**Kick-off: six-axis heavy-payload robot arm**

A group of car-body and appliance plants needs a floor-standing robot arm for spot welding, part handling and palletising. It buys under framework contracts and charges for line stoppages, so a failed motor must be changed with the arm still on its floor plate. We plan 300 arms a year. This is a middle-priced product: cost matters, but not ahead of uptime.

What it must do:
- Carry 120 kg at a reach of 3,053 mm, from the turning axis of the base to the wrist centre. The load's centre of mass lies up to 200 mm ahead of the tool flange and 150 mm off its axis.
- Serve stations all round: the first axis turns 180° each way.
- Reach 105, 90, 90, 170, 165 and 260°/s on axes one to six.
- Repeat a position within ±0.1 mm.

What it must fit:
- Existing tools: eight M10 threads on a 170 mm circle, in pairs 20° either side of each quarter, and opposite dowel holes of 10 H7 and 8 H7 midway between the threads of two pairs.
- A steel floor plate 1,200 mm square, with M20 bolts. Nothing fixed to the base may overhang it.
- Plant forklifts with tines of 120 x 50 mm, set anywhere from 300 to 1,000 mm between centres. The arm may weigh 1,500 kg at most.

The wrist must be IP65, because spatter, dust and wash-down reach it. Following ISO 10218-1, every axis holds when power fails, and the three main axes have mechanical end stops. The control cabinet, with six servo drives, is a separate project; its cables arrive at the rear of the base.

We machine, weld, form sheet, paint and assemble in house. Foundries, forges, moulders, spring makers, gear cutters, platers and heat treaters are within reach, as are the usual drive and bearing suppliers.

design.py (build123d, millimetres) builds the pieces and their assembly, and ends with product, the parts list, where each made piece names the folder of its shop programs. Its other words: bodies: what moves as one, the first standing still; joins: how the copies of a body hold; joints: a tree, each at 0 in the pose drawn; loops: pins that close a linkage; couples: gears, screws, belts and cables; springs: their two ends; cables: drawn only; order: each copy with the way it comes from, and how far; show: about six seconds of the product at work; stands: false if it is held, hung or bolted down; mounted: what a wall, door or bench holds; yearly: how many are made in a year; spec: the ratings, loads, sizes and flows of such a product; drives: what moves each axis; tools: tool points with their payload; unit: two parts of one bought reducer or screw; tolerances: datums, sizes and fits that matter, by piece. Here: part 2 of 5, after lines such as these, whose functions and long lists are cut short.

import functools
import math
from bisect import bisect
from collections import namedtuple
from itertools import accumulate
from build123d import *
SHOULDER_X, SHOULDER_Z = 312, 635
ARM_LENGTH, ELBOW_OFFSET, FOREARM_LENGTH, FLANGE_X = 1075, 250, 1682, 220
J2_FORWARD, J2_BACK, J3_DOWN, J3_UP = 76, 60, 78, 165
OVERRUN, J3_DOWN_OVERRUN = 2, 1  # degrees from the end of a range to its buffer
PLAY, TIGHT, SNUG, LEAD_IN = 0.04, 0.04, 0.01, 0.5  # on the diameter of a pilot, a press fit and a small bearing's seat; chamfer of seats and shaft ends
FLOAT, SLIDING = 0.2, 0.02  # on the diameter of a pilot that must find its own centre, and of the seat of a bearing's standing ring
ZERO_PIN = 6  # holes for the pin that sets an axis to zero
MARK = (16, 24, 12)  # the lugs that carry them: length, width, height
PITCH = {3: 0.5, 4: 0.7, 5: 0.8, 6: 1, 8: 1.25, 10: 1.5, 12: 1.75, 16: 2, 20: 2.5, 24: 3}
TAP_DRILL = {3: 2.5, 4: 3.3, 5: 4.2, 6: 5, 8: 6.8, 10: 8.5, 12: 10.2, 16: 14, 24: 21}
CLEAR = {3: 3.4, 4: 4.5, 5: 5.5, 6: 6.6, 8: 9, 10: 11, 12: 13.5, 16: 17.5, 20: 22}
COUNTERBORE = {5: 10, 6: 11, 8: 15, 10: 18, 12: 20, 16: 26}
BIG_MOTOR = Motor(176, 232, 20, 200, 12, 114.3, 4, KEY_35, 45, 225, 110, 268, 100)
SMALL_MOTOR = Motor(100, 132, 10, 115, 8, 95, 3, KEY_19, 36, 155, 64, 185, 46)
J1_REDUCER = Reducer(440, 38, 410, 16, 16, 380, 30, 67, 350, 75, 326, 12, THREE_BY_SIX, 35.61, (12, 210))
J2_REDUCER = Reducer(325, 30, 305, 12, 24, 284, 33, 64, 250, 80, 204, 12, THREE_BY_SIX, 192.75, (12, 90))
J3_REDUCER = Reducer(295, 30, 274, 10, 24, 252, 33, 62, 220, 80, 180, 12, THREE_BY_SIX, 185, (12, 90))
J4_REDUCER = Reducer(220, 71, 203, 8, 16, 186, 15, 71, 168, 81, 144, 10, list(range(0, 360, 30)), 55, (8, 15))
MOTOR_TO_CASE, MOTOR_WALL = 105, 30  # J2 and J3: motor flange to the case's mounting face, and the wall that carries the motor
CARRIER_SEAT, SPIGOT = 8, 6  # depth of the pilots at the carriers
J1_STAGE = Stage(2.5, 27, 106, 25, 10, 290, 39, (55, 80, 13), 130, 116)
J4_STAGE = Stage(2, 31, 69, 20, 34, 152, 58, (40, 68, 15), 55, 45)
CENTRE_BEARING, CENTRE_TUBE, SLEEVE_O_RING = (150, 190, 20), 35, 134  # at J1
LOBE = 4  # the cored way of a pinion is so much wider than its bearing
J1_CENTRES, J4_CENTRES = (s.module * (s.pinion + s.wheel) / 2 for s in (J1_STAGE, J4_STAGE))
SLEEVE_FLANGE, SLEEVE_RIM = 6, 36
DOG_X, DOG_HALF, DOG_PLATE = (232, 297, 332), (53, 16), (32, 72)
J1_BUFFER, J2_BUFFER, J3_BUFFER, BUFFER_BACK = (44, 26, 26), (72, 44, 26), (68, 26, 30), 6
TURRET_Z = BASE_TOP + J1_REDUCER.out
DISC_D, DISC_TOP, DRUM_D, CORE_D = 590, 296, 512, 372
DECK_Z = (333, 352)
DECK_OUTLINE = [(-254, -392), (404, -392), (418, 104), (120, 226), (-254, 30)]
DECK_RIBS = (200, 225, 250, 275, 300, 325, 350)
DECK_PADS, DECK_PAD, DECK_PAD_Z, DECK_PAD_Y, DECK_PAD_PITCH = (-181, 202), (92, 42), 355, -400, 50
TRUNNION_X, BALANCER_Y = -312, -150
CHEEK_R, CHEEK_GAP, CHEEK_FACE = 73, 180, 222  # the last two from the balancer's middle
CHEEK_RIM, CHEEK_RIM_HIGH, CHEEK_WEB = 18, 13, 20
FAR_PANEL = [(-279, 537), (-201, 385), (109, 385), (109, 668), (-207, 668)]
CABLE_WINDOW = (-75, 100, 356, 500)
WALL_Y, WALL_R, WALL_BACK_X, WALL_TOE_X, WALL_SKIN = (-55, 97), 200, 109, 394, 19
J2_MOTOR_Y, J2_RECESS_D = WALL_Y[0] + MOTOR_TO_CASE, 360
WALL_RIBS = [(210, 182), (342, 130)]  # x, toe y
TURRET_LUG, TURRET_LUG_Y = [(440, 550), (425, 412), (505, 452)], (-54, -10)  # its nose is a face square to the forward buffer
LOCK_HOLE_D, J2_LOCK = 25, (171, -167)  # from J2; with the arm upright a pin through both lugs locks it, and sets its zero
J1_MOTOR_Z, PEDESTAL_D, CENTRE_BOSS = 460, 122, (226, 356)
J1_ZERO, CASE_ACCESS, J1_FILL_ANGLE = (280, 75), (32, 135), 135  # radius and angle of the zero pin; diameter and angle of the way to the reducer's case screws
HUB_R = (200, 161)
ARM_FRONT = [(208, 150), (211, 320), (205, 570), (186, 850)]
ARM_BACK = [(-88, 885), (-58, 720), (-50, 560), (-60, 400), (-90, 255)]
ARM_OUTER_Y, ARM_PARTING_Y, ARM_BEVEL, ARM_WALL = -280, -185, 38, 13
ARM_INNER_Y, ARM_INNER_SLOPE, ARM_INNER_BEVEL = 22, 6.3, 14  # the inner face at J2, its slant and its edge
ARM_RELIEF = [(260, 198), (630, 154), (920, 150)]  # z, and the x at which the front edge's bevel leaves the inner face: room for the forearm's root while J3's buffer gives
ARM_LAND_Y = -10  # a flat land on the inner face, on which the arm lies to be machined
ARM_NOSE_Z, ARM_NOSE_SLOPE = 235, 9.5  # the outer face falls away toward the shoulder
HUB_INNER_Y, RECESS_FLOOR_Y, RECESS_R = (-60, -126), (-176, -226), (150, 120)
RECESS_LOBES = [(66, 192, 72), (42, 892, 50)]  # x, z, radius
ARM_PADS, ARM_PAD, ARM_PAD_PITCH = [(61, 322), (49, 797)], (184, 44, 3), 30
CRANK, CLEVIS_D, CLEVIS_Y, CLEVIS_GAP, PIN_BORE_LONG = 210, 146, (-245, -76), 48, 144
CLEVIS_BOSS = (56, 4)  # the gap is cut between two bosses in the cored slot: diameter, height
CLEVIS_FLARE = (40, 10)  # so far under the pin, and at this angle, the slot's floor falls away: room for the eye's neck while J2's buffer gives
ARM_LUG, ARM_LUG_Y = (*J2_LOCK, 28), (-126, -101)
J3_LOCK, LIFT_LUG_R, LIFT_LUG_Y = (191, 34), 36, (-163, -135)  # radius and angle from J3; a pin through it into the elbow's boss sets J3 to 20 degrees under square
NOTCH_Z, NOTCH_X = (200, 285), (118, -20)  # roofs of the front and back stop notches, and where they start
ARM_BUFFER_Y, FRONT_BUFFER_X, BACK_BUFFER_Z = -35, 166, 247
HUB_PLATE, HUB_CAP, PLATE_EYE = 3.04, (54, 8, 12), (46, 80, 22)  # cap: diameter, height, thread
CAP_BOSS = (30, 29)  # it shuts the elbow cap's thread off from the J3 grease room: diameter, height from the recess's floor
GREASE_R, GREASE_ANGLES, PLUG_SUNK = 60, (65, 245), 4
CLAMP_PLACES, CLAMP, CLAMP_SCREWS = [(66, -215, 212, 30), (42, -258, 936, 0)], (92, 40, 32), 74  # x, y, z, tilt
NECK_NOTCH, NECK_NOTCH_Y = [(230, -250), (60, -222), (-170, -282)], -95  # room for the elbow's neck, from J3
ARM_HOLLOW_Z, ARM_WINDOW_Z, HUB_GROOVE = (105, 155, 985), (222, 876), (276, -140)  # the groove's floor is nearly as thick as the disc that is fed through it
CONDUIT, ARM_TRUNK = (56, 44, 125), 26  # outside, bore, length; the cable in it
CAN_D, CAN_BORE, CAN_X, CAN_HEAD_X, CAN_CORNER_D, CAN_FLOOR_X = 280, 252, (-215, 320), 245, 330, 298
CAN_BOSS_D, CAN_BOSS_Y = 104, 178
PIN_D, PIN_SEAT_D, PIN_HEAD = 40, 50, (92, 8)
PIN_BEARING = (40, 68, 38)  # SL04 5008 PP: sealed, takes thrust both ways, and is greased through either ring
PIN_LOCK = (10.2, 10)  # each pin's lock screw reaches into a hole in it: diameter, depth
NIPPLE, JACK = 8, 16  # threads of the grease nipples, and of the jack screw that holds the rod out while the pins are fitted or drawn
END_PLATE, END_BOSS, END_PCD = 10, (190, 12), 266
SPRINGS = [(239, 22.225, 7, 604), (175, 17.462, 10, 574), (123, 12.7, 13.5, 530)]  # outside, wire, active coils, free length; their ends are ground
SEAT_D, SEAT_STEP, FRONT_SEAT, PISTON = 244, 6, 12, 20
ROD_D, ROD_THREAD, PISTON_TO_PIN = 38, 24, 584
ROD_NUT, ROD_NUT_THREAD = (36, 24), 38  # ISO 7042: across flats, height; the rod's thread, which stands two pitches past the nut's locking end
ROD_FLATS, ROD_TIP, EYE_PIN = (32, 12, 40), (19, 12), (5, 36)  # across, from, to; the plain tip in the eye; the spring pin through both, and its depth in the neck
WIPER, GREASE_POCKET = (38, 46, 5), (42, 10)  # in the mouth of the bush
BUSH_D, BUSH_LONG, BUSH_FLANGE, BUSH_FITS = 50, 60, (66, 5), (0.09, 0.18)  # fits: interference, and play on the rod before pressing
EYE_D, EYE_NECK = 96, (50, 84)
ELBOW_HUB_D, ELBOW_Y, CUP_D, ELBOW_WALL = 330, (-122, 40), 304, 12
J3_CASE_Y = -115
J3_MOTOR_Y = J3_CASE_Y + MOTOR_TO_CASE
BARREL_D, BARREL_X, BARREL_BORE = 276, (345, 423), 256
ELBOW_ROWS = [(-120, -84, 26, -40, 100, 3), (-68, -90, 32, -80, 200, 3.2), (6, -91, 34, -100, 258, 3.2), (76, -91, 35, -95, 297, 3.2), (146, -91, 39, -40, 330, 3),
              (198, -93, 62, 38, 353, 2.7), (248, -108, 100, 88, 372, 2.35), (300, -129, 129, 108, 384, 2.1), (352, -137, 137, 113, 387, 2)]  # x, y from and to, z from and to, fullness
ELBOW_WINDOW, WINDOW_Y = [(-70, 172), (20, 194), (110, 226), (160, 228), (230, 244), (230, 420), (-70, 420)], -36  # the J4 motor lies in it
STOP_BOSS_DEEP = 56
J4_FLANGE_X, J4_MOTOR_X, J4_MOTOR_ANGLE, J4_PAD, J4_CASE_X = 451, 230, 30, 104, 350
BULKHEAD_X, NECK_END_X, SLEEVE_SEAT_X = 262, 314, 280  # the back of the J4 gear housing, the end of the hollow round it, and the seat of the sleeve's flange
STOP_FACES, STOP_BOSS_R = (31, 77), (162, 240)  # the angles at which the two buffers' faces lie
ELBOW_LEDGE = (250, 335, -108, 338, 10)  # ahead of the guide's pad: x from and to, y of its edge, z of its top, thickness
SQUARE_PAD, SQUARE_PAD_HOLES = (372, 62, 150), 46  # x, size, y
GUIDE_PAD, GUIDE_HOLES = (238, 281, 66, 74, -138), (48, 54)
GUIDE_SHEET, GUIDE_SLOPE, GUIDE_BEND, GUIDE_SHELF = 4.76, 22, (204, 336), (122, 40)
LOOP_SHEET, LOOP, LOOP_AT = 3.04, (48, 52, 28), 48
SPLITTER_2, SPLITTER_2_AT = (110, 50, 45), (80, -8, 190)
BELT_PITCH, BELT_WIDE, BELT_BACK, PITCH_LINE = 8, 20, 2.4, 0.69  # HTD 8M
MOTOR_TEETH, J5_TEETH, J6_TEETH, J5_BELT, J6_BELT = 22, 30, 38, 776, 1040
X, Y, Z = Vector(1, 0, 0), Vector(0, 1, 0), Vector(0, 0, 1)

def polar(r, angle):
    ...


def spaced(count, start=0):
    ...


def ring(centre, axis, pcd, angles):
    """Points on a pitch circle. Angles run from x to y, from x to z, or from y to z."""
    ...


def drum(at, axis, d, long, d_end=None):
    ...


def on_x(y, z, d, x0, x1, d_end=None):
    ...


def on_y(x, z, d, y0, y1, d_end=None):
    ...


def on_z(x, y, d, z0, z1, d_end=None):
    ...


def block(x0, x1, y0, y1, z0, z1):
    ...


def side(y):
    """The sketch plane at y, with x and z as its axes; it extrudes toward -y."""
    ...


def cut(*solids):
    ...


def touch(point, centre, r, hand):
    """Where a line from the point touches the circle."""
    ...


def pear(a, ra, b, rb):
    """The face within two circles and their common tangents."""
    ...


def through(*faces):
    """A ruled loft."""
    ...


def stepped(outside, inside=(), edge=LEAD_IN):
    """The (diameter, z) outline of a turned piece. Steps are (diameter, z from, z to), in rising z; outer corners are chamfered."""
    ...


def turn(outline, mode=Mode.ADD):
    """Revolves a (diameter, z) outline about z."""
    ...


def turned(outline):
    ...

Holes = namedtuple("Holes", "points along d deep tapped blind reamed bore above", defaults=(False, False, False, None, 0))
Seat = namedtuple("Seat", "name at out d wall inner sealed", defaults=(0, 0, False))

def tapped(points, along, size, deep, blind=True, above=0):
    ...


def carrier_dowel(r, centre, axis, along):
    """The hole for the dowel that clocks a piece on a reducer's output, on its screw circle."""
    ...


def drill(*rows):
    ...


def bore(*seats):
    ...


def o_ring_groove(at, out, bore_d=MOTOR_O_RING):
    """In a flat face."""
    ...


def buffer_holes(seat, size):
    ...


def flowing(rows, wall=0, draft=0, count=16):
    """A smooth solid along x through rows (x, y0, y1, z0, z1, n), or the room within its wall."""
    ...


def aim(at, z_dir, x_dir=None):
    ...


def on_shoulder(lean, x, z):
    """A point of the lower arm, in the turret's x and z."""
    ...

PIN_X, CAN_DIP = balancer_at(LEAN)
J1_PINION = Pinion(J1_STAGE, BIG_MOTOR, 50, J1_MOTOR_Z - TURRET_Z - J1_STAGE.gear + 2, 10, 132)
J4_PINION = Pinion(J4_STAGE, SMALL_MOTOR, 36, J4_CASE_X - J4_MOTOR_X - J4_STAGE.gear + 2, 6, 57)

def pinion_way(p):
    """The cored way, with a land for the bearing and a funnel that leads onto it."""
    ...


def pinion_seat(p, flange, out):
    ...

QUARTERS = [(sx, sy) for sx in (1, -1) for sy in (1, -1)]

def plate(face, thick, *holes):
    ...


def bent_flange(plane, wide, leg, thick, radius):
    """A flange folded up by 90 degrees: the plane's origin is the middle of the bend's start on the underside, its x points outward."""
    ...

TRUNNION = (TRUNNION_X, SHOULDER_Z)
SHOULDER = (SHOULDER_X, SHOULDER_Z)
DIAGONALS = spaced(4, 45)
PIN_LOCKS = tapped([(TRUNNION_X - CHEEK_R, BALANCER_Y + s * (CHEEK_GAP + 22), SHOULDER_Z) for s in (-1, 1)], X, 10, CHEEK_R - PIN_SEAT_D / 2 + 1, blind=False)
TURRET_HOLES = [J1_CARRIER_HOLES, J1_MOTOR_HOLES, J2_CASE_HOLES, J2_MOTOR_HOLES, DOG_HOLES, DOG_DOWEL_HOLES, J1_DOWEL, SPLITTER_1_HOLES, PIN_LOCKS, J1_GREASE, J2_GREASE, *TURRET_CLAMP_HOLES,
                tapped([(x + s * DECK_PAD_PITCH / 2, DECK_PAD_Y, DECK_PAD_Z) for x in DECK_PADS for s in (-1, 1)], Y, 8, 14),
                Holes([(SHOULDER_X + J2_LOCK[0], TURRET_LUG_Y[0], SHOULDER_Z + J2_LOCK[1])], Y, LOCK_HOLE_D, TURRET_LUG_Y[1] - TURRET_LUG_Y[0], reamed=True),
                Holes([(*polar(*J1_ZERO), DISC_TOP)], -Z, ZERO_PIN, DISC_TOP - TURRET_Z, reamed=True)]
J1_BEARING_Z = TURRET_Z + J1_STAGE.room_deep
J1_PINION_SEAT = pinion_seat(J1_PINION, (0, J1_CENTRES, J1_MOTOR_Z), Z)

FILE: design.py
TURRET_SEATS = [Seat("J1 gear room", (0, 0, J1_BEARING_Z), -Z, J1_STAGE.room, J1_STAGE.room_deep, CENTRE_BEARING[1]),
                Seat("Centre gear bearing", (0, 0, J1_BEARING_Z + CENTRE_BEARING[2]), -Z, CENTRE_BEARING[1] + SLIDING, CENTRE_BEARING[2], J1_STAGE.sleeve),
                Seat("Bearing relief", (0, 0, J1_BEARING_Z + CENTRE_BEARING[2] + 2), -Z, CENTRE_BEARING[1] - 14, 2, J1_STAGE.sleeve),
                Seat("Sleeve bore", (0, 0, CENTRE_BOSS[1]), -Z, J1_STAGE.sleeve, CENTRE_BOSS[1] - J1_BEARING_Z - CENTRE_BEARING[2] - 2, J1_STAGE.sleeve),
                Seat("J1 motor pilot", (0, J1_CENTRES, J1_MOTOR_Z - 6), Z, BIG_MOTOR.pilot, 6, J1_STAGE.support[1] + LOBE),
                Seat("J2 reducer pilot", (SHOULDER_X, WALL_Y[0] + 36, SHOULDER_Z), -Y, J2_REDUCER.pilot, 36, J2_REDUCER.pilot, True),
                Seat("J2 motor pilot", (SHOULDER_X, J2_MOTOR_Y - MOTOR_WALL, SHOULDER_Z), Y, BIG_MOTOR.pilot, MOTOR_WALL, BIG_MOTOR.pilot),
                *(Seat("Trunnion bore", (TRUNNION_X, BALANCER_Y + s * CHEEK_GAP, SHOULDER_Z), s * Y, PIN_SEAT_D, CHEEK_FACE - CHEEK_GAP, PIN_SEAT_D) for s in (-1, 1))]


def near_cheek_face(inset=0):
    heel, toe = (DECK_OUTLINE[0][0] + 1 + inset * 0.65, DECK_Z[0] + 1 + inset * 1.6), (DECK_OUTLINE[1][0] - 8 - inset * 2.4, DECK_Z[1] + 8 + inset * 0.2)
    with BuildSketch() as face:
        Polygon(heel, *([] if inset else [(toe[0], heel[1])]), toe, touch(toe, TRUNNION, CHEEK_R - inset, 1), touch(heel, TRUNNION, CHEEK_R - inset, -1), align=None)
        with Locations(TRUNNION):
            Circle(CHEEK_R - inset)
    return face.sketch.face()


def turret_body():
    near, far = BALANCER_Y - CHEEK_FACE, BALANCER_Y + CHEEK_FACE
    with BuildPart() as turret:
        # Disc, drum and deck; on the balancer's side ribs carry the deck
        add(on_z(0, 0, DISC_D, TURRET_Z, DISC_TOP))
        add(on_z(0, 0, CORE_D, DISC_TOP, DECK_Z[0]))
        with BuildSketch(Plane.XY.offset(DISC_TOP)):
            Circle(DRUM_D / 2)
            Circle(DRUM_D / 2 - 16, mode=Mode.SUBTRACT)
            Rectangle(DRUM_D, DRUM_D, align=(Align.CENTER, Align.MIN), mode=Mode.INTERSECT)
        extrude(amount=DECK_Z[0] - DISC_TOP)
        for angle in DECK_RIBS:
            reach = min(380, 245 / max(-math.cos(math.radians(angle)), 0.1))
            with BuildSketch(Plane.XZ.rotated((0, 0, angle))):
                Polygon((CORE_D / 2 - 6, DISC_TOP), (min(reach, DISC_D / 2 - 8), DISC_TOP), (reach, DECK_Z[0] - 24), (reach, DECK_Z[0]), (CORE_D / 2 - 6, DECK_Z[0]), align=None)
            extrude(amount=8, both=True)
        with BuildSketch(Plane.XY.offset(DECK_Z[0])) as deck:
            Polygon(*DECK_OUTLINE, align=None)
            fillet(deck.vertices().filter_by(lambda v: v.X > 400), 22)
            Circle(DRUM_D / 2)
        extrude(amount=DECK_Z[1] - DECK_Z[0])
        add(block(DOG_X[0], DISC_D / 2 - 7, -DOG_HALF[0], DOG_HALF[0], DISC_TOP, DECK_Z[0]))  # boss for the dog's screws and dowels
        add(on_z(0, 0, CENTRE_BOSS[0], DECK_Z[1], CENTRE_BOSS[1]))
        # Near cheek: a web with a rim on both sides
        extrude(side(near + CHEEK_WEB + 10) * near_cheek_face(), CHEEK_WEB + 10 + CHEEK_RIM_HIGH, dir=-Y)
        extrude(side(near) * near_cheek_face(CHEEK_RIM), CHEEK_RIM_HIGH, dir=-Y, mode=Mode.SUBTRACT)
        extrude(side(near + CHEEK_WEB) * near_cheek_face(CHEEK_RIM), 10, dir=Y, mode=Mode.SUBTRACT)
        add(on_y(*TRUNNION, 2 * CHEEK_R - 0.4, near + 4, BALANCER_Y - CHEEK_GAP))
        with BuildSketch(side(near)):
            with Locations([(x, DECK_PAD_Z) for x in DECK_PADS]):
                RectangleRounded(*DECK_PAD, 4)
        extrude(amount=near - DECK_PAD_Y)
        # Far cheek, with its sunk panel and the cable window
        heel, top = (DECK_OUTLINE[0][0] + 8, DECK_Z[1] - 1), (SHOULDER_X - 60, SHOULDER_Z + 170)
        with BuildSketch(side(far)):
            Polygon(heel, (WALL_BACK_X + 20, heel[1]), (WALL_BACK_X + 20, SHOULDER_Z), top, touch(top, TRUNNION, CHEEK_R, 1), touch(heel, TRUNNION, CHEEK_R, -1), align=None)
            with Locations(TRUNNION):
                Circle(CHEEK_R)
        extrude(amount=CHEEK_FACE - CHEEK_GAP)
        with BuildSketch(side(far)):
            Polygon(*FAR_PANEL, align=None)
            with Locations(TRUNNION):
                Circle(CHEEK_R + 30, mode=Mode.SUBTRACT)
        extrude(amount=20, mode=Mode.SUBTRACT)
        with BuildSketch(side(far)):
            with Locations((TRUNNION_X + 92, SHOULDER_Z + 62)):
                RectangleRounded(60, 34, 6)
        extrude(amount=-5)
        with BuildSketch(side(far)):
            with Locations((sum(CABLE_WINDOW[:2]) / 2, sum(CABLE_WINDOW[2:]) / 2 - 2)):
                RectangleRounded(CABLE_WINDOW[1] - CABLE_WINDOW[0], CABLE_WINDOW[3] - CABLE_WINDOW[2] + 4, 3)
        extrude(amount=CHEEK_FACE - CHEEK_GAP, mode=Mode.SUBTRACT)
        add(on_z(0, 0, CENTRE_BOSS[0], DECK_Z[1], CENTRE_BOSS[1]))
        # Shoulder wall and its hub
        toe = (WALL_TOE_X, DECK_Z[1] - 1)
        with BuildSketch(side(WALL_Y[1])):
            Polygon((WALL_BACK_X, toe[1]), toe, touch(toe, SHOULDER, WALL_R, 1), (SHOULDER_X - WALL_R, SHOULDER_Z), align=None)
            with Locations(SHOULDER):
                Circle(WALL_R)
        extrude(amount=WALL_Y[1] - WALL_Y[0])
        for x, reach in WALL_RIBS:
            with BuildSketch(Plane.YZ.offset(x)):
                Polygon((WALL_Y[1] - 1, toe[1]), (reach, toe[1]), (WALL_Y[1] + 6, SHOULDER_Z - WALL_R + 12), (WALL_Y[1] - 1, SHOULDER_Z - WALL_R + 12), align=None)
            extrude(amount=11, both=True)
        # The faces that the forward and the back buffer meet, and the mark on the hub
        with BuildSketch(side(TURRET_LUG_Y[1])):
            Polygon(*TURRET_LUG, *(on_shoulder(-J2_FORWARD - OVERRUN, FRONT_BUFFER_X + s * (J2_BUFFER[0] / 2 + 4), NOTCH_Z[0] - J2_BUFFER[2]) for s in (1, -1)), align=None)
        extrude(amount=TURRET_LUG_Y[1] - TURRET_LUG_Y[0])
        with BuildSketch(side(far - 25)):
            face = NOTCH_X[1] - J2_BUFFER[2]
            Polygon(*(on_shoulder(J2_BACK + OVERRUN, face - back, z) for back, z in ((0, WALL_R - 20), (0, NOTCH_Z[1] - 4), (20, NOTCH_Z[1] - 4), (64, WALL_R - 45))), align=None)
        extrude(amount=far - 25 - TURRET_LUG_Y[0])
        add(block(-MARK[1] / 2, MARK[1] / 2, WALL_Y[0] + 1, WALL_Y[0] + MARK[0], WALL_R - 4, WALL_R + 4).moved(Pos(SHOULDER_X, 0, SHOULDER_Z) * Rot(0, 30, 0)))
        cut(on_y(*SHOULDER, J2_RECESS_D - 4, J2_MOTOR_Y, WALL_Y[1], J2_RECESS_D))
        with BuildPart(mode=Mode.SUBTRACT) as room:  # grease room
            add(on_y(*SHOULDER, J2_RECESS_D - 4, WALL_Y[0] + 36, J2_MOTOR_Y - MOTOR_WALL))
            fillet(room.edges().filter_by(GeomType.CIRCLE), 10)
        with BuildSketch(Plane.YZ.offset(WALL_BACK_X - 5)):
            with Locations((WALL_Y[0] + 50, DECK_Z[1] + 38)):
                RectangleRounded(62, 56, 10)
        extrude(amount=30, mode=Mode.SUBTRACT)
        with BuildSketch(side(WALL_Y[1] - WALL_SKIN)) as hollow:  # the wall is hollow under its hub
            with Locations((WALL_BACK_X + WALL_SKIN, DECK_Z[1] + 10)):
                Rectangle(WALL_TOE_X - WALL_BACK_X - 2 * WALL_SKIN, SHOULDER_Z - DECK_Z[1] - 130, align=Align.MIN)
            with Locations(SHOULDER):
                Circle(WALL_R, mode=Mode.SUBTRACT)
            fillet(hollow.vertices(), 6)
        extrude(amount=WALL_Y[1] - WALL_Y[0] - 2 * WALL_SKIN, mode=Mode.SUBTRACT)
        # Pedestal of the J1 motor
        add(on_z(0, J1_CENTRES, PEDESTAL_D, DISC_TOP - 1, J1_MOTOR_Z - 21))
        with BuildSketch(Plane.XY.offset(J1_MOTOR_Z)):
            with Locations((0, J1_CENTRES)):
                RectangleRounded(BIG_MOTOR.square + 4, BIG_MOTOR.square + 4, 16)
        extrude(amount=-22)
        add(block(-12, 12, J1_CENTRES, J1_CENTRES + PEDESTAL_D / 2 + 12, DECK_Z[1] - 1, DECK_Z[1] + 55))
        cut(pinion_way(J1_PINION).moved(aim((0, J1_CENTRES, J1_MOTOR_Z), -Z)))
        # Turning J1 brings each case screw of its reducer under this hole, so that turret and reducer lift off a base that stays bolted down
        cut(on_z(*polar(J1_REDUCER.pcd / 2, CASE_ACCESS[1]), CASE_ACCESS[0], TURRET_Z, DECK_Z[1]))
    return turret.part


def make_turret():
    with BuildPart() as turret:
        add(turret_body())
        bore(*TURRET_SEATS)
        cut(drum(J1_PINION_SEAT.at, Z, J1_PINION_SEAT.d, J1_PINION_SEAT.wall))
        o_ring_groove((0, J1_CENTRES, J1_MOTOR_Z), Z)
        o_ring_groove((SHOULDER_X, J2_MOTOR_Y, SHOULDER_Z), Y)
        drill(*TURRET_HOLES)
    return turret.part


# ======== Lower arm
HUBS = [(0, 0), (0, ARM_LENGTH)]
ARM_REDUCERS = (J2_REDUCER, J3_REDUCER)
ARM_SEAT_Y = (WALL_Y[0] - J2_REDUCER.out, J3_CASE_Y - J3_REDUCER.out)
ARM_WEB = 18  # under the screw heads
CARRIER_HOLES = [Holes(ring((x, floor, z), Y, r.out_pcd, r.out_angles), Y, CLEAR[r.out_screw], seat - floor, bore=(COUNTERBORE[r.out_screw], seat - floor - ARM_WEB))
                 for (x, z), r, floor, seat in zip(HUBS, ARM_REDUCERS, RECESS_FLOOR_Y, ARM_SEAT_Y)]
HUB_CAP_HOLES = tapped([(x, floor, z) for (x, z), floor in zip(HUBS, RECESS_FLOOR_Y)], Y, HUB_CAP[2], 16)
ARM_GREASE = tapped([p for (x, z), floor in zip(HUBS, RECESS_FLOOR_Y) for p in ring((x, floor, z), Y, 2 * GREASE_R, GREASE_ANGLES)], Y, 10, 36, blind=False)._replace(bore=(16, PLUG_SUNK))
CLAMP_AT = [Pos(x, y, z) * Rot(-tilt, 0, 0) for x, y, z, tilt in CLAMP_PLACES]
ARM_CLAMP_HOLES = [tapped([(at * Pos(s * CLAMP_SCREWS / 2, CLAMP[2], 0)).position for s in (-1, 1)], Plane(at).y_dir, 8, 18) for at in CLAMP_AT]
ARM_BUFFERS = [aim((FRONT_BUFFER_X, ARM_BUFFER_Y, NOTCH_Z[0]), -Z, X), aim((NOTCH_X[1], ARM_BUFFER_Y, BACK_BUFFER_Z), -X, Z)]
ARM_BUFFER_HOLES = [buffer_holes(seat, J2_BUFFER) for seat in ARM_BUFFERS]
ARM_DOWELS = [carrier_dowel(r, (x, seat, z), Y, -Y) for (x, z), r, seat in zip(HUBS, ARM_REDUCERS, ARM_SEAT_Y)]
LIFT_LUG = (polar(*J3_LOCK)[0], ARM_LENGTH + polar(*J3_LOCK)[1], LIFT_LUG_R)
J3_STOPS = (STOP_FACES[1] + J3_UP + OVERRUN, STOP_FACES[0] - J3_DOWN - J3_DOWN_OVERRUN)  # the angles of the faces that the elbow's buffers meet
ROD_PIN_LOCK = tapped([(-CRANK - CLEVIS_D / 2, CLEVIS_Y[0] + 30, 0)], X, 10, (CLEVIS_D - PIN_D) / 2 + 1, blind=False)
ARM_HOLES = [*CARRIER_HOLES, HUB_CAP_HOLES, ARM_GREASE, *ARM_CLAMP_HOLES, *ARM_BUFFER_HOLES, *ARM_DOWELS, ROD_PIN_LOCK,
             tapped([(x + s * ARM_PAD_PITCH / 2, ARM_OUTER_Y - ARM_PAD[2], z) for x, z in ARM_PADS for s in (-1, 1)], Y, 8, ARM_WALL + ARM_PAD[2], blind=False),
             *(Holes([(x, y0, z)], Y, LOCK_HOLE_D, y1 - y0, reamed=True) for (x, z, _), (y0, y1) in ((ARM_LUG, ARM_LUG_Y), (LIFT_LUG, LIFT_LUG_Y)))]
ARM_SEATS = [*(Seat("Carrier seat", (x, seat, z), Y, r.carrier, CARRIER_SEAT, 2 * GREASE_R + 24) for (x, z), r, seat in zip(HUBS, ARM_REDUCERS, ARM_SEAT_Y)),
             Seat("Face for the pin's head", (-CRANK, CLEVIS_Y[0], 0), -Y, PIN_HEAD[0] + 4, 6, PIN_D),
             Seat("Rod pin bore", (-CRANK, CLEVIS_Y[0] + PIN_BORE_LONG, 0), -Y, PIN_D, PIN_BORE_LONG, PIN_D),
             Seat("Run-out of the bore", (-CRANK, CLEVIS_Y[0] + PIN_BORE_LONG, 0), Y, PIN_D + 2, HUB_INNER_Y[0] - CLEVIS_Y[0] - PIN_BORE_LONG, PIN_D)]


def arm_outline(front=0, back=0, hubs=0, stretch=1):
    """The arm seen from the side, drawn in by so much at its front, its back and round its hubs."""
    on = lambda hub, angle: Vector(0, hub * ARM_LENGTH * stretch) + Vector(*polar(HUB_R[hub] - hubs, angle))
    way = lambda angle: Vector(*polar(1, angle + 90))
    return Face(Wire([Edge.make_three_point_arc(on(0, 140), on(0, 250), on(0, -4)),
                      Edge.make_spline([on(0, -4), *(Vector(x - front, z * stretch) for x, z in ARM_FRONT), on(1, 8)], [way(-4), way(8)]),
                      Edge.make_three_point_arc(on(1, 8), on(1, 110), on(1, 208)),
                      Edge.make_spline([on(1, 208), *(Vector(x + back, z * stretch) for x, z in ARM_BACK), on(0, 140)], [way(208), way(150)])]))


def arm_inner_plane(depth):
    return Plane((0, ARM_INNER_Y - depth, 0), x_dir=X, z_dir=(0, *polar(1, 180 + ARM_INNER_SLOPE)))


def arm_relief(wall=0):
    """The wedge that broadens the inner front edge's bevel, or the same so far under it."""
    with BuildPart() as wedge:
        for z, x in ARM_RELIEF:
            with BuildSketch(Plane.XY.offset(z)):
                with Locations((x - wall * math.sqrt(2), ARM_INNER_Y - z * math.tan(math.radians(ARM_INNER_SLOPE)))):
                    Polygon((-10, 10), (90, -90), (90, 10), align=None)
        loft(ruled=True)
    return wedge.part


def arm_room():
    """The hollow between the hubs."""
    stretch, wall, bevel = 1 / math.cos(math.radians(ARM_INNER_SLOPE)), ARM_WALL, ARM_BEVEL - 8
    with BuildPart() as room:
        add(through(side(ARM_OUTER_Y + wall) * arm_outline(wall + bevel, wall + 12, wall + 16), side(ARM_OUTER_Y + wall + bevel) * arm_outline(wall, wall, wall),
                    arm_inner_plane(wall + 8) * arm_outline(wall + 2, wall + 2, wall + 2, stretch), arm_inner_plane(wall) * arm_outline(wall + 10, wall + 10, wall + 10, stretch)))
        cut(arm_relief(wall))
        low, back, high = ARM_HOLLOW_Z
        cut(block(-300, 300, ARM_LAND_Y - wall, 50, 0, high), block(-300, 300, -300, 50, -300, low), block(-300, 0, -300, 50, 0, back), block(-300, 300, -300, 50, high, 2 * high), block(-300, 0, -300, 50, high + low - back - 10, high))
        # Walls round the hubs, behind the notches, and round the recesses but for a window in each
        cut(*(on_y(*hub, r.d + 44, -300, 50) for hub, r in zip(HUBS, ARM_REDUCERS)))
        cut(on_y(0, 0, 2 * (WALL_R + 8 + wall), HUB_INNER_Y[0] - wall, 50), on_y(*HUBS[1], 2 * (STOP_BOSS_R[1] + 8 + wall), HUB_INNER_Y[1] - wall, 50),
            block(NOTCH_X[0] - wall, 300, HUB_INNER_Y[0] - wall, 50, 0, NOTCH_Z[0] + 22), block(-300, NOTCH_X[1] + 22, HUB_INNER_Y[0] - wall, 50, 0, NOTCH_Z[1] + 22),
            block(-300, 300, NECK_NOTCH_Y - wall, 50, ARM_LENGTH + NECK_NOTCH[-1][1] - wall, high), block(-300, 300, -300, ARM_OUTER_Y + 45, 0, ARM_WINDOW_Z[0]))
        for hub, (floor, z) in enumerate(zip(RECESS_FLOOR_Y, ARM_WINDOW_Z)):
            with BuildSketch(side(floor + wall)):
                add(recess_face(hub, wall + 6))
                with Locations((0, HUBS[hub][1])):
                    Rectangle(600, 2 * abs(z - HUBS[hub][1]), mode=Mode.INTERSECT)
            extrude(amount=150, mode=Mode.SUBTRACT)
    return room.part

def clevis_slot():
    floor, (knee, flare) = -CRANK + 36, CLEVIS_FLARE
    with BuildPart() as slot:
        with BuildSketch(side(BALANCER_Y)):
            with Locations((-CRANK, 0)):
                Circle(EYE_D / 2 + 6)
            Polygon((floor + (180 - knee) * math.tan(math.radians(flare)), -180), (floor, -knee), (floor, 20), (floor + 10, 200), (-CRANK - 110, 200), (-CRANK - 110, -180), align=None)
        extrude(amount=CLEVIS_GAP / 2 + CLEVIS_BOSS[1], both=True)
        cut(*(drum((-CRANK, BALANCER_Y + s * CLEVIS_GAP / 2, 0), s * Y, *CLEVIS_BOSS) for s in (-1, 1)))
    return slot.part


def recess_face(hub, grow=0):
    x, z, r = RECESS_LOBES[hub]
    toward = (HUBS[hub][0] + x * 0.3, HUBS[hub][1] + (z - HUBS[hub][1]) * 0.3)
    with BuildSketch() as face:
        with Locations(HUBS[hub]):
            Circle(RECESS_R[hub] + grow)
        add(pear(toward, r + 22 + grow, (x, z), r + grow))
        fillet(face.vertices().filter_by(lambda v: abs(math.dist((v.X, v.Y), HUBS[hub]) - RECESS_R[hub] - grow) < 0.01 and abs(v.Y - HUBS[hub][1]) > 1), 40 - grow)
    return face.sketch.face()


def arm_body():
    stretch = 1 / math.cos(math.radians(ARM_INNER_SLOPE))
    with BuildPart() as arm:
        add(through(side(ARM_OUTER_Y) * arm_outline(ARM_BEVEL, 16, 22), side(ARM_OUTER_Y + ARM_BEVEL) * arm_outline(1.2, 1.2, 1.2), side(ARM_PARTING_Y) * arm_outline(),
                    arm_inner_plane(ARM_INNER_BEVEL) * arm_outline(3, 3, 3, stretch), arm_inner_plane(0) * arm_outline(*[ARM_INNER_BEVEL + 3] * 3, stretch)))
        # The outer face falls away toward the shoulder, with a bevel round the hub
        nose = Plane((0, ARM_OUTER_Y + ARM_NOSE_Z * math.tan(math.radians(ARM_NOSE_SLOPE)), 0), x_dir=X, z_dir=(0, *polar(1, 180 + ARM_NOSE_SLOPE)))
        add(through(nose * pear((0, 0), HUB_R[0] - 22, (0, 1300), 420), nose.offset(-30) * pear((0, 0), HUB_R[0] + 8, (0, 1300), 450),
                    nose.offset(-600) * pear((0, 0), HUB_R[0] + 300, (0, 1300), 750)), mode=Mode.INTERSECT)
        cut(block(-300, 300, ARM_LAND_Y, 50, 0, ARM_LENGTH), arm_relief())
        # Room for the turret and the elbow on the inner side, with the steps that the stops meet
        with BuildSketch(side(HUB_INNER_Y[0])):
            Circle(WALL_R + 8)
            Polygon((NOTCH_X[0], 0), (300, 0), (300, NOTCH_Z[0]), (NOTCH_X[0], NOTCH_Z[0]), align=None)
            Polygon((-300, 0), (NOTCH_X[1], 0), (NOTCH_X[1], NOTCH_Z[1]), (-300, NOTCH_Z[1]), align=None)
            Rectangle(600, 300, align=(Align.CENTER, Align.MAX))
        extrude(amount=-150, mode=Mode.SUBTRACT)
        with BuildSketch(side(HUB_INNER_Y[1])):
            with Locations(HUBS[1]):
                Circle(STOP_BOSS_R[1] + 8)
                Polygon((0, 0), *(polar(400, angle) for angle in J3_STOPS), align=None, mode=Mode.SUBTRACT)
                Circle(ELBOW_HUB_D / 2 + 5)
        extrude(amount=-150, mode=Mode.SUBTRACT)
        with BuildSketch(side(NECK_NOTCH_Y)):
            with Locations(HUBS[1]):
                Polygon(*NECK_NOTCH[::-1], (NECK_NOTCH[0][0], 0), (NECK_NOTCH[-1][0], 0), align=None)
        extrude(amount=-150, mode=Mode.SUBTRACT)
        with BuildSketch(side(NECK_NOTCH_Y)):  # a lug lengthens the upper stop's face to the whole buffer
            with Locations(HUBS[1]):
                Polygon(polar(ELBOW_HUB_D / 2 + 10, J3_STOPS[0]), polar(STOP_BOSS_R[1], J3_STOPS[0]), polar(STOP_BOSS_R[1] + 70, J3_STOPS[0] + 17), polar(ELBOW_HUB_D / 2 + 20, J3_STOPS[0] + 17), align=None)
        extrude(amount=NECK_NOTCH_Y - HUB_INNER_Y[1])
        # Clevis of the balancer, the lugs that lock and zero J2 and J3, pads
        add(through(*(side(y) * pear((-CRANK + 40, 0), CLEVIS_D / 2 + 6 - less, (-CRANK, 0), CLEVIS_D / 2 - less) for y, less in ((CLEVIS_Y[0], 1.2), (ARM_PARTING_Y, 0), (CLEVIS_Y[1], 2)))))
        extrude(side(ARM_LUG_Y[1]) * pear((140, -90), 55, ARM_LUG[:2], ARM_LUG[2]), ARM_LUG_Y[1] - ARM_LUG_Y[0], dir=-Y)
        extrude(side(LIFT_LUG_Y[1]) * pear((105, ARM_LENGTH + 62), 52, LIFT_LUG[:2], LIFT_LUG[2]), LIFT_LUG_Y[1] - LIFT_LUG_Y[0], dir=-Y)
        with BuildSketch(side(ARM_OUTER_Y + 1)):
            with Locations(ARM_PADS):
                RectangleRounded(*ARM_PAD[:2], 14)
        extrude(amount=ARM_PAD[2] + 1)
        # Recesses on the outer side, pockets for the reducers on the inner side
        for hub, floor in enumerate(RECESS_FLOOR_Y):
            add(through(side(floor) * recess_face(hub), side(ARM_OUTER_Y - 5) * recess_face(hub, (floor - ARM_OUTER_Y) / 12)), mode=Mode.SUBTRACT)
        add(block(-CLAMP[0] / 2 - 2, CLAMP[0] / 2 + 2, CLAMP[2], CLAMP[2] + 30, -CLAMP[1] / 2 - 2, CLAMP[1] / 2 + 2).moved(CLAMP_AT[0]))
        cut(on_y(0, 0, J2_REDUCER.d + 8, HUB_GROOVE[1], HUB_INNER_Y[0], J2_REDUCER.d + 13) - on_y(0, 0, HUB_GROOVE[0], HUB_GROOVE[1], ARM_SEAT_Y[0] + CARRIER_SEAT, HUB_GROOVE[0] - 2))
        cut(on_y(*HUBS[1], J3_REDUCER.d + 5, J3_CASE_Y - J3_REDUCER.flange - 4, HUB_INNER_Y[1], J3_REDUCER.d + 6))
        for (x, z), r, seat, inner in zip(HUBS, ARM_REDUCERS, ARM_SEAT_Y, HUB_INNER_Y):
            cut(on_y(x, z, r.pilot + 8, seat + CARRIER_SEAT, inner, r.pilot + 12))
            cut(on_y(x, z, 2 * GREASE_R + 22, seat - 6, seat + CARRIER_SEAT, 2 * GREASE_R + 24))
        add(on_y(*HUBS[1], CAP_BOSS[0] + 4, RECESS_FLOOR_Y[1] + 1, RECESS_FLOOR_Y[1] + CAP_BOSS[1], CAP_BOSS[0]))
        add([arm_room(), clevis_slot()], mode=Mode.SUBTRACT)
    return arm.part


def make_lower_arm():
    with BuildPart() as arm:
        add(arm_body())
        bore(*ARM_SEATS)
        drill(*ARM_HOLES)
    return arm.part


def hub_plate_face(hub):
    with BuildSketch() as face:
        Circle(RECESS_R[hub] - 3)
        Circle(CLEAR[HUB_CAP[2]] / 2, mode=Mode.SUBTRACT)
        if hub:
            with Locations(PLATE_EYE[:2]):
                Circle(PLATE_EYE[2] / 2, mode=Mode.SUBTRACT)
    return face.sketch.face()


def make_shoulder_plate():
    return plate(hub_plate_face(0), HUB_PLATE)


def make_elbow_plate():
    return plate(hub_plate_face(1), HUB_PLATE)


HUB_CAP_THREAD, CAP_RELIEF = (-16, -3), 9.4
SPANNER = (36, 4, 4)  # holes for a face spanner: pitch, diameter, depth


def cap_outline(head):
    """A plain disc on a threaded stem."""
    outline = stepped([(HUB_CAP[2], HUB_CAP_THREAD[0], 0), (head[0], 0, head[1])], edge=1.2)
    return [*outline[:2], (HUB_CAP[2], HUB_CAP_THREAD[1]), (CAP_RELIEF, HUB_CAP_THREAD[1]), (CAP_RELIEF, 0), *outline[3:]]


def spanner_holes(head):
    return Holes(ring((0, 0, head[1]), Z, SPANNER[0], (0, 180)), -Z, *SPANNER[1:], blind=True)


def cap(head):
    with BuildPart() as disc:
        turn(cap_outline(head))
        drill(spanner_holes(head))
    return disc.part


def make_hub_cap():
    return cap(HUB_CAP)


CLAMP_GAP = 1
CLAMP_OWN_HOLES = Holes([(s * CLAMP_SCREWS / 2, -CLAMP[2], CLAMP[1] / 2) for s in (-1, 1)], Y, CLEAR[8], CLAMP[2])


def make_conduit_clamp():
    """One half; the conduit lies along z."""
    with BuildPart() as clamp:
        add(block(-CLAMP[0] / 2, CLAMP[0] / 2, -CLAMP[2], -CLAMP_GAP / 2, 0, CLAMP[1]))
        cut(on_z(0, 0, CONDUIT[0] - 4, 0, CLAMP[1]))
        drill(CLAMP_OWN_HOLES)
    return clamp.part


# ======== Balancer
END_PLATE_HOLES = tapped(ring((CAN_X[0], 0, 0), X, END_PCD, spaced(12, 15)), X, 6, 15)
CAN_SEATS = [Seat("Trunnion bearing", (0, s * (CAN_BOSS_Y - PIN_BEARING[2]), 0), s * Y, PIN_BEARING[1] - TIGHT, PIN_BEARING[2]) for s in (-1, 1)]
CAN_RELIEFS = [Seat("Pin relief", (0, s * (CAN_BOSS_Y - PIN_BEARING[2] - 2), 0), s * Y, PIN_BEARING[1] - 8, 2) for s in (-1, 1)]
BUSH_SEAT = Seat("Bush bore", (CAN_FLOOR_X, 0, 0), X, BUSH_D, CAN_X[1] - CAN_FLOOR_X, BUSH_D)
CAN_NIPPLES = tapped([(0, s * (CAN_BOSS_Y - PIN_BEARING[2] / 2), CAN_BOSS_D / 2 + 1) for s in (-1, 1)], -Z, NIPPLE, (CAN_BOSS_D - PIN_BEARING[1]) / 2 + 2, blind=False)


def can_room():
    with BuildPart() as room:
        add(on_x(0, 0, CAN_BORE, CAN_X[0], CAN_FLOOR_X))
        fillet(room.edges().sort_by(Axis.X)[-1], 3)
    return room.part


def can_body():
    with BuildPart() as can:
        with BuildSketch(Plane.YZ.offset(CAN_HEAD_X - 18)):
            half = CAN_D / 2 + 2
            Polygon((-half, 2.5 - half), (0, -half), (half, 2.5 - half), (half, half - 2.5), (0, half), (-half, half - 2.5), align=None)
        extrude(amount=CAN_X[1] - CAN_HEAD_X + 18)
        corners = [(0, CAN_HEAD_X - 18), (CAN_D - 2, CAN_HEAD_X - 18), (CAN_CORNER_D, CAN_HEAD_X), (CAN_CORNER_D, CAN_X[1] - 12), (CAN_CORNER_D - 16, CAN_X[1] - 4),
                   (BUSH_FLANGE[0] + 30, CAN_X[1] - 1), (BUSH_FLANGE[0] + 28, CAN_X[1]), (0, CAN_X[1])]
        revolve(Face(Wire.make_polygon([(x, d / 2, 0) for d, x in corners])), Axis.X, mode=Mode.INTERSECT)
        add(on_x(0, 0, CAN_D, CAN_X[0], CAN_HEAD_X))
        for s in (-1, 1):
            add(on_y(0, 0, CAN_BOSS_D + 6, s * 100, s * CAN_BOSS_Y, CAN_BOSS_D))
        add(can_room(), mode=Mode.SUBTRACT)
    return can.part


def make_balancer_can():
    with BuildPart() as can:
        add(can_body())
        bore(*CAN_SEATS, *CAN_RELIEFS, BUSH_SEAT)
        drill(END_PLATE_HOLES, CAN_NIPPLES)
    return can.part


END_PLATE_OUTLINE = stepped([(CAN_BORE - 3, -3, 0), (CAN_D, 0, END_PLATE), (END_BOSS[0], END_PLATE, END_PLATE + END_BOSS[1])],
                            [(END_BOSS[0] - 24, -3, END_PLATE + 2), (0, END_PLATE + 2, END_PLATE + END_BOSS[1])], 1)
JACK_THREAD = tapped([(0, 0, END_PLATE + END_BOSS[1])], -Z, JACK, END_BOSS[1] - 2, blind=False)  # a breather closes it
END_PLATE_OWN_HOLES = Holes(ring((0, 0, END_PLATE), Z, END_PCD, spaced(12, 15)), -Z, CLEAR[6], END_PLATE)


def make_end_plate():
    with BuildPart() as lid:
        turn(END_PLATE_OUTLINE)
        drill(END_PLATE_OWN_HOLES, JACK_THREAD)
    return lid.part


def seat_outline(thick, hole):
    """A spring seat with a step inside each spring."""
    steps = [(math.floor(d - 2 * wire - 2), thick + k * SEAT_STEP, thick + (k + 1) * SEAT_STEP) for k, (d, wire, *_) in enumerate(SPRINGS)]
    return stepped([(SEAT_D, 0, thick), *steps], [(hole, 0, steps[-1][2])])


PISTON_OUTLINE, FRONT_SEAT_OUTLINE = seat_outline(PISTON, ROD_THREAD + 0.5), seat_outline(FRONT_SEAT, BUSH_D + 0.5)
PISTON_FACE = PISTON_TO_PIN - len(SPRINGS) * SEAT_STEP  # from the pin to the rod's shoulder
ROD_LONG, ROD_ENDS = PISTON_FACE - EYE_NECK[1], (PISTON + len(SPRINGS) * SEAT_STEP + ROD_NUT[1] + 2 * PITCH[ROD_THREAD], 28.5)
ROD_END = ROD_LONG + ROD_ENDS[1] + ROD_TIP[1]
ROD_OUTLINE = stepped([(ROD_THREAD, -ROD_ENDS[0], 0), (ROD_D, 0, ROD_LONG), (ROD_THREAD, ROD_LONG, ROD_END - ROD_TIP[1]), (ROD_TIP[0], ROD_END - ROD_TIP[1], ROD_END)], edge=1.2)
ROD_PIN_HOLE = Holes([(0, ROD_TIP[0] / 2, ROD_LONG + EYE_PIN[1])], -Y, EYE_PIN[0], ROD_TIP[0])  # drilled with the eye screwed on
ROD_RELIEF = (19.6, 5)  # DIN 76, at the eye's end
ROD_THREADS = [(-ROD_ENDS[0], -ROD_ENDS[0] + ROD_NUT_THREAD), (ROD_LONG + ROD_ENDS[1], ROD_LONG + ROD_RELIEF[1])]
WIPER_Z = BUSH_FLANGE[1] - WIPER[2]
BUSH_OUTLINE = stepped([(BUSH_D + BUSH_FITS[0], -BUSH_LONG, 0), (BUSH_FLANGE[0], 0, BUSH_FLANGE[1])],
                       [(ROD_D + BUSH_FITS[1], -BUSH_LONG, WIPER_Z - GREASE_POCKET[1]), (GREASE_POCKET[0], WIPER_Z - GREASE_POCKET[1], WIPER_Z), (WIPER[1], WIPER_Z, BUSH_FLANGE[1])])
SPRING_FITTED = [CAN_FLOOR_X - FRONT_SEAT - (PIN_X - PISTON_TO_PIN) - 2 * k * SEAT_STEP for k in range(len(SPRINGS))]
PIN_NOSE = CHEEK_FACE - CAN_BOSS_Y
TRUNNION_PIN_OUTLINE = stepped([(PIN_D - SLIDING, -PIN_NOSE - PIN_BEARING[2], -PIN_NOSE), (PIN_SEAT_D - PLAY, -PIN_NOSE, 0), (PIN_HEAD[0], 0, PIN_HEAD[1])], edge=1)
ROD_PIN_OUTLINE = stepped([(PIN_D - PLAY, CLEVIS_Y[0] - CLEVIS_Y[1] + 2, -1)], edge=1)
ROD_PIN_THREAD = tapped([(0, 0, -1)], -Z, HUB_CAP[2], 20)  # for the cap, and to draw the pin
TRUNNION_LOCK = Holes([((PLAY - PIN_SEAT_D) / 2, 0, PIN_LOCKS.points[1][1] - BALANCER_Y - CHEEK_FACE)], X, *PIN_LOCK, blind=True)
ROD_PIN_TAIL, ROD_PIN_EYE = ROD_PIN_OUTLINE[0][1], CLEVIS_Y[0] - BALANCER_Y
ROD_PIN_NIPPLE = tapped([(0, 0, ROD_PIN_TAIL)], Z, NIPPLE, 10)
# The lock screw's hole, and the grease way from the nipple to the bearing
ROD_PIN_HOLES = [ROD_PIN_THREAD, Holes([((PLAY - PIN_D) / 2, 0, CLEVIS_Y[0] - ROD_PIN_LOCK.points[0][1])], X, *PIN_LOCK, blind=True),
                 Holes(ROD_PIN_NIPPLE.points, Z, TAP_DRILL[NIPPLE], ROD_PIN_EYE - ROD_PIN_TAIL + 3, blind=True), Holes([(PIN_D / 2, 0, ROD_PIN_EYE)], -X, 4, PIN_D / 2 - 2), ROD_PIN_NIPPLE]
SPACER = (CLEVIS_GAP - PIN_BEARING[2]) / 2 - 0.5
SPACER_OUTLINE = stepped([(PIN_SEAT_D, 0, SPACER)], [(PIN_D + 0.3, 0, SPACER)])
EYE_SEAT = Seat("Bearing bore", (0, 0, -PIN_BEARING[2] / 2), Z, PIN_BEARING[1] - TIGHT, PIN_BEARING[2], PIN_BEARING[1] - TIGHT)
EYE_THREAD = tapped([(-EYE_NECK[1], 0, 0)], X, ROD_THREAD, ROD_ENDS[1] + 4)
EYE_PIN_HOLE = Holes([(EYE_PIN[1] - EYE_NECK[1], 0, PIN_BEARING[2] / 2)], -Z, EYE_PIN[0], PIN_BEARING[2])


def make_piston():
    return turned(PISTON_OUTLINE)


def make_front_seat():
    return turned(FRONT_SEAT_OUTLINE)


def make_rod():
    with BuildPart() as rod:
        turn(ROD_OUTLINE)
        turn(stepped([(ROD_D, ROD_LONG, ROD_LONG + ROD_RELIEF[1])], [(ROD_RELIEF[0], ROD_LONG, ROD_LONG + ROD_RELIEF[1])], 0), Mode.SUBTRACT)
        cut(*(block(s * ROD_FLATS[0] / 2, s * ROD_D, -ROD_D, ROD_D, *ROD_FLATS[1:]) for s in (-1, 1)))
        drill(ROD_PIN_HOLE)
    return rod.part


def make_guide_bush():
    return turned(BUSH_OUTLINE)


def make_trunnion_pin():
    with BuildPart() as pin:
        turn(TRUNNION_PIN_OUTLINE)
        drill(TRUNNION_LOCK)
    return pin.part


def make_rod_pin():
    with BuildPart() as pin:
        turn(ROD_PIN_OUTLINE)
        drill(*ROD_PIN_HOLES)
    return pin.part


def make_pin_cap():
    return cap(PIN_HEAD)


def make_eye_spacer():
    return turned(SPACER_OUTLINE)


def spring(k):
    d, wire, *_ = SPRINGS[k]
    return turned(stepped([(d, 0, SPRING_FITTED[k])], [(d - 2 * wire, 0, SPRING_FITTED[k])], 0))


def make_outer_spring():
    return spring(0)


def make_middle_spring():
    return spring(1)


def make_inner_spring():
    return spring(2)


def rod_eye_face():
    with BuildSketch() as face:
        Circle(EYE_D / 2)
        Rectangle(EYE_NECK[1], EYE_NECK[0], align=(Align.MAX, Align.CENTER))
        fillet(face.vertices().filter_by(lambda v: -EYE_D / 2 < v.X < 0), 12)
    return face.sketch.face()


def make_rod_eye():
    with BuildPart() as eye:
        extrude(rod_eye_face(), PIN_BEARING[2] / 2, dir=Z, both=True)
        bore(EYE_SEAT)
        drill(EYE_THREAD, EYE_PIN_HOLE)
    return eye.part


# ======== Elbow
J4_AXIS = (0, ELBOW_OFFSET)
J4_MOTOR_AT = ring((J4_MOTOR_X, *J4_AXIS), X, 2 * J4_CENTRES, [J4_MOTOR_ANGLE])[0]
J3_CASE_HOLES = Holes(ring((0, J3_MOTOR_Y, 0), Y, J3_REDUCER.pcd, spaced(J3_REDUCER.count, 7.5)), -Y, CLEAR[J3_REDUCER.screw], MOTOR_TO_CASE,
                      bore=(COUNTERBORE[J3_REDUCER.screw], J3_REDUCER.screw + 1))
J3_MOTOR_HOLES = tapped(ring((0, J3_MOTOR_Y, 0), Y, BIG_MOTOR.pcd, DIAGONALS), -Y, BIG_MOTOR.screw, 18)
J4_CASE_HOLES = tapped(ring((J4_CASE_X, *J4_AXIS), X, J4_REDUCER.pcd, spaced(J4_REDUCER.count, 11.25)), -X, J4_REDUCER.screw, 21)
J4_SLEEVE_HOLES = tapped(ring((SLEEVE_SEAT_X, *J4_AXIS), X, J4_STAGE.sleeve + SLEEVE_RIM - 13, spaced(4)), -X, 5, 12)
J4_MOTOR_HOLES = tapped(ring(J4_MOTOR_AT, X, SMALL_MOTOR.pcd, DIAGONALS), X, SMALL_MOTOR.screw, 13)
GUIDE_PAD_HOLES = tapped([(GUIDE_PAD[0] + u * GUIDE_HOLES[0] / 2, GUIDE_PAD[4], GUIDE_PAD[1] + v * GUIDE_HOLES[1] / 2) for u, v in QUARTERS], Y, 6, 9)
SPLITTER_2_HOLES = tapped([(SPLITTER_2_AT[0] + u * (SPLITTER_2[0] / 2 - 8), SPLITTER_2_AT[1] + u * (SPLITTER_2[1] / 2 - 8), SPLITTER_2_AT[2]) for u in (-1, 1)], -Z, 6, 10)
ELBOW_BUFFERS = [Rot(0, -angle, 0) * aim((STOP_BOSS_R[1] - J3_BUFFER[0] / 2, ELBOW_Y[0] + J3_BUFFER[1] / 2, s * J3_BUFFER[2]), -s * Z, X) for angle, s in zip(STOP_FACES, (1, -1))]
ELBOW_BUFFER_HOLES = [buffer_holes(seat, J3_BUFFER) for seat in ELBOW_BUFFERS]
J4_ZERO_Y = -BARREL_D / 2 - MARK[2] / 2
ELBOW_ZERO_HOLES = [Holes(ring((0, ELBOW_Y[0], 0), Y, 2 * J3_LOCK[0], [sum(STOP_FACES) / 2]), Y, LOCK_HOLE_D, 20, blind=True, reamed=True),
                    Holes([(BARREL_X[1], J4_ZERO_Y, ELBOW_OFFSET)], -X, ZERO_PIN, MARK[0], reamed=True)]
J4_ROOM_X = J4_CASE_X - J4_STAGE.room_deep
J3_GREASE = tapped(ring((0, J3_MOTOR_Y, 0), Y, 212, (70, 180, 290)), -Y, 10, MOTOR_WALL, blind=False)
J4_GREASE = tapped(ring((BULKHEAD_X, *J4_AXIS), X, 124, (120, 220)), X, 10, J4_ROOM_X - BULKHEAD_X, blind=False)
ELBOW_HOLES = [J3_CASE_HOLES, J3_MOTOR_HOLES, J4_CASE_HOLES, J4_SLEEVE_HOLES, J4_MOTOR_HOLES, GUIDE_PAD_HOLES, SPLITTER_2_HOLES, *ELBOW_BUFFER_HOLES, *ELBOW_ZERO_HOLES, J3_GREASE, J4_GREASE,
               *(tapped([(SQUARE_PAD[0] + u * SQUARE_PAD_HOLES / 2, s * SQUARE_PAD[2], ELBOW_OFFSET + v * SQUARE_PAD_HOLES / 2) for u, v in QUARTERS], -s * Y, 6, 8) for s in (-1, 1))]
J4_PINION_SEAT = pinion_seat(J4_PINION, J4_MOTOR_AT, -X)
ELBOW_SEATS = [Seat("J3 case seat", (0, J3_CASE_Y, 0), -Y, J3_REDUCER.d + 3, J3_CASE_Y - ELBOW_Y[0], J3_REDUCER.pilot),
               Seat("J3 reducer pilot", (0, J3_CASE_Y + 35, 0), -Y, J3_REDUCER.pilot, 35, J3_REDUCER.pilot - 16, True),
               Seat("J3 motor pilot", (0, J3_MOTOR_Y - MOTOR_WALL, 0), Y, BIG_MOTOR.pilot, MOTOR_WALL, BIG_MOTOR.pilot),
               Seat("J4 reducer pilot", (J4_CASE_X - J4_REDUCER.back - 1, *J4_AXIS), X, J4_REDUCER.pilot, J4_REDUCER.back + 1, J4_STAGE.room, True),
               Seat("Seat of the sleeve's flange", (SLEEVE_SEAT_X, *J4_AXIS), X, J4_STAGE.sleeve + SLEEVE_RIM + 2, J4_ROOM_X - SLEEVE_SEAT_X, J4_STAGE.sleeve),
               Seat("Sleeve bore", (BULKHEAD_X, *J4_AXIS), X, J4_STAGE.sleeve, SLEEVE_SEAT_X - BULKHEAD_X, J4_STAGE.sleeve),
               Seat("J4 motor pilot", J4_MOTOR_AT + X * 5, -X, SMALL_MOTOR.pilot, 5, J4_STAGE.support[1] + LOBE)]


def elbow_body():
    with BuildPart() as elbow:
        add(flowing(ELBOW_ROWS))
        add(on_x(*J4_AXIS, BARREL_D, *BARREL_X))
        with BuildSketch(side(GUIDE_PAD[4])):
            with Locations(GUIDE_PAD[:2]):
                RectangleRounded(*GUIDE_PAD[2:4], 4)
        extrude(amount=-80)
        x0, x1, edge, top, thick = ELBOW_LEDGE
        add(block(x0, x1, edge, edge + 40, top - thick, top))
        with BuildPart(mode=Mode.SUBTRACT):  # the hollow neck, open at the back
            add(flowing(ELBOW_ROWS, ELBOW_WALL))
            add(block(-60, NECK_END_X, -200, 200, 60, 400), mode=Mode.INTERSECT)
            with BuildSketch(side(WINDOW_Y)):
                Polygon(*ELBOW_WINDOW, align=None)
            extrude(amount=-200)
        with BuildPart():
            hub = add(on_y(0, 0, ELBOW_HUB_D, *ELBOW_Y))
            chamfer(hub.edges().filter_by(GeomType.CIRCLE).sort_by(Axis.Y)[-1], 4)
        # Boss for the two buffers, housing of the J4 gears, boss of the J4 motor, pads, zero marks
        with BuildSketch(side(ELBOW_Y[0])):
            corners = [(seat * Pos(x, 0, 0)).position for seat, way in zip(ELBOW_BUFFERS, (1, -1)) for x in (STOP_BOSS_R[0] - STOP_BOSS_R[1] + J3_BUFFER[0] / 2 - 8, J3_BUFFER[0] / 2)[::way]]
            Polygon(*((p.X, p.Z) for p in corners), align=None)
        extrude(amount=-STOP_BOSS_DEEP)
        add(on_x(*J4_AXIS, J4_STAGE.room + 2 * ELBOW_WALL, BULKHEAD_X, NECK_END_X + 1))
        add(on_x(J4_MOTOR_AT.Y, J4_MOTOR_AT.Z, J4_STAGE.support[1] + LOBE + 20, J4_MOTOR_X + 10, J4_CASE_X - 2))
        with BuildSketch(Plane.YZ.offset(J4_MOTOR_X)):
            with Locations((J4_MOTOR_AT.Y, J4_MOTOR_AT.Z)):
                RectangleRounded(J4_PAD, J4_PAD, 12)
        extrude(amount=22)
        for s in (-1, 1):
            with BuildSketch(side(s * SQUARE_PAD[2])):
                with Locations((SQUARE_PAD[0], ELBOW_OFFSET)):
                    RectangleRounded(SQUARE_PAD[1], SQUARE_PAD[1], 4)
            extrude(amount=s * 23)
        for turn_to in (0, 90):
            add(block(BARREL_X[1] - MARK[0], BARREL_X[1], -MARK[1] / 2, MARK[1] / 2, BARREL_D / 2 - 4, BARREL_D / 2 + MARK[2]).moved(Pos(0, *J4_AXIS) * Rot(turn_to, 0, 0)))
        (x, y, z), (long, wide, _) = SPLITTER_2_AT, SPLITTER_2
        add(block(x - long / 2, x + long / 2, y - wide / 2, y + wide / 2 + 10, z - 20, z))
        # Cup of the J3 motor, grease room, mouth for the J4 reducer, room of its gears, way of its pinion
        cut(on_y(0, 0, CUP_D - 4, J3_MOTOR_Y, ELBOW_Y[1] + 40, CUP_D + 2))
        cut(on_y(0, 0, J3_REDUCER.pilot - 16, J3_CASE_Y, J3_MOTOR_Y - MOTOR_WALL, J3_REDUCER.pilot - 20))
        cut(on_x(*J4_AXIS, BARREL_BORE - 2, J4_CASE_X, BARREL_X[1], BARREL_BORE), on_x(*J4_AXIS, J4_STAGE.room, J4_ROOM_X, J4_CASE_X))
        cut(pinion_way(J4_PINION).moved(aim(J4_MOTOR_AT, X)))
    return elbow.part


def make_elbow():
    with BuildPart() as elbow:
        add(elbow_body())
        bore(*ELBOW_SEATS)
        cut(drum(J4_PINION_SEAT.at, -X, J4_PINION_SEAT.d, J4_PINION_SEAT.wall))
        o_ring_groove((0, J3_MOTOR_Y, 0), Y)
        drill(*ELBOW_HOLES)
    return elbow.part


# The cable guide lies in x and z of the elbow; its shelf is folded toward the casting.
GUIDE_RADIUS = 5
GUIDE_EDGE = Plane((*GUIDE_BEND, 0), x_dir=polar(1, GUIDE_SLOPE), z_dir=Z)

def guide_face():
    x0, x1, z0 = GUIDE_PAD[0] - GUIDE_PAD[2] / 2, GUIDE_PAD[0] + GUIDE_PAD[2] / 2, GUIDE_PAD[1] - GUIDE_PAD[3] / 2
    on = lambda u, v: tuple(GUIDE_EDGE.from_local_coords((u, v, 0)))[:2]
    with BuildSketch() as face:
        Polygon((x0, z0), (x1, z0), (x1, on(76, -8)[1]), on(GUIDE_SHELF[0], -8), on(GUIDE_SHELF[0], 0), on(0, 0), align=None)
        with Locations([(p[0], p[2]) for p in GUIDE_PAD_HOLES.points]):
            Circle(CLEAR[6] / 2, mode=Mode.SUBTRACT)
    return face.sketch.face()


def make_cable_guide():
    with BuildPart() as guide:
        extrude(guide_face(), GUIDE_SHEET, dir=Z)
        add(bent_flange(Plane(GUIDE_EDGE.from_local_coords((GUIDE_SHELF[0] / 2, 0, GUIDE_SHEET)), x_dir=GUIDE_EDGE.y_dir, z_dir=-Z), *GUIDE_SHELF, GUIDE_SHEET, GUIDE_RADIUS))
    return guide.part


LOOP_RADIUS = 3.2
LOOP_FLAT = LOOP[0] / 2 - LOOP_RADIUS


def make_guide_loop():
    with BuildPart() as loop:
        add(block(-LOOP_FLAT, LOOP_FLAT, -LOOP[2] / 2, LOOP[2] / 2, 0, LOOP_SHEET))
        for way in (0, 180):
            add(bent_flange(Plane(polar(LOOP_FLAT, way), x_dir=polar(1, way), z_dir=Z), LOOP[2], LOOP[1], LOOP_SHEET, LOOP_RADIUS))
    return loop.part


# ======== Forearm
def pitch_d(teeth):
    return teeth * BELT_PITCH / math.pi


def belt_centres(belt, teeth):
    big, small = pitch_d(teeth), pitch_d(MOTOR_TEETH)
    free = belt - math.pi * (big + small) / 2
    return round((free + math.sqrt(free ** 2 - 2 * (big - small) ** 2)) / 4, 1)
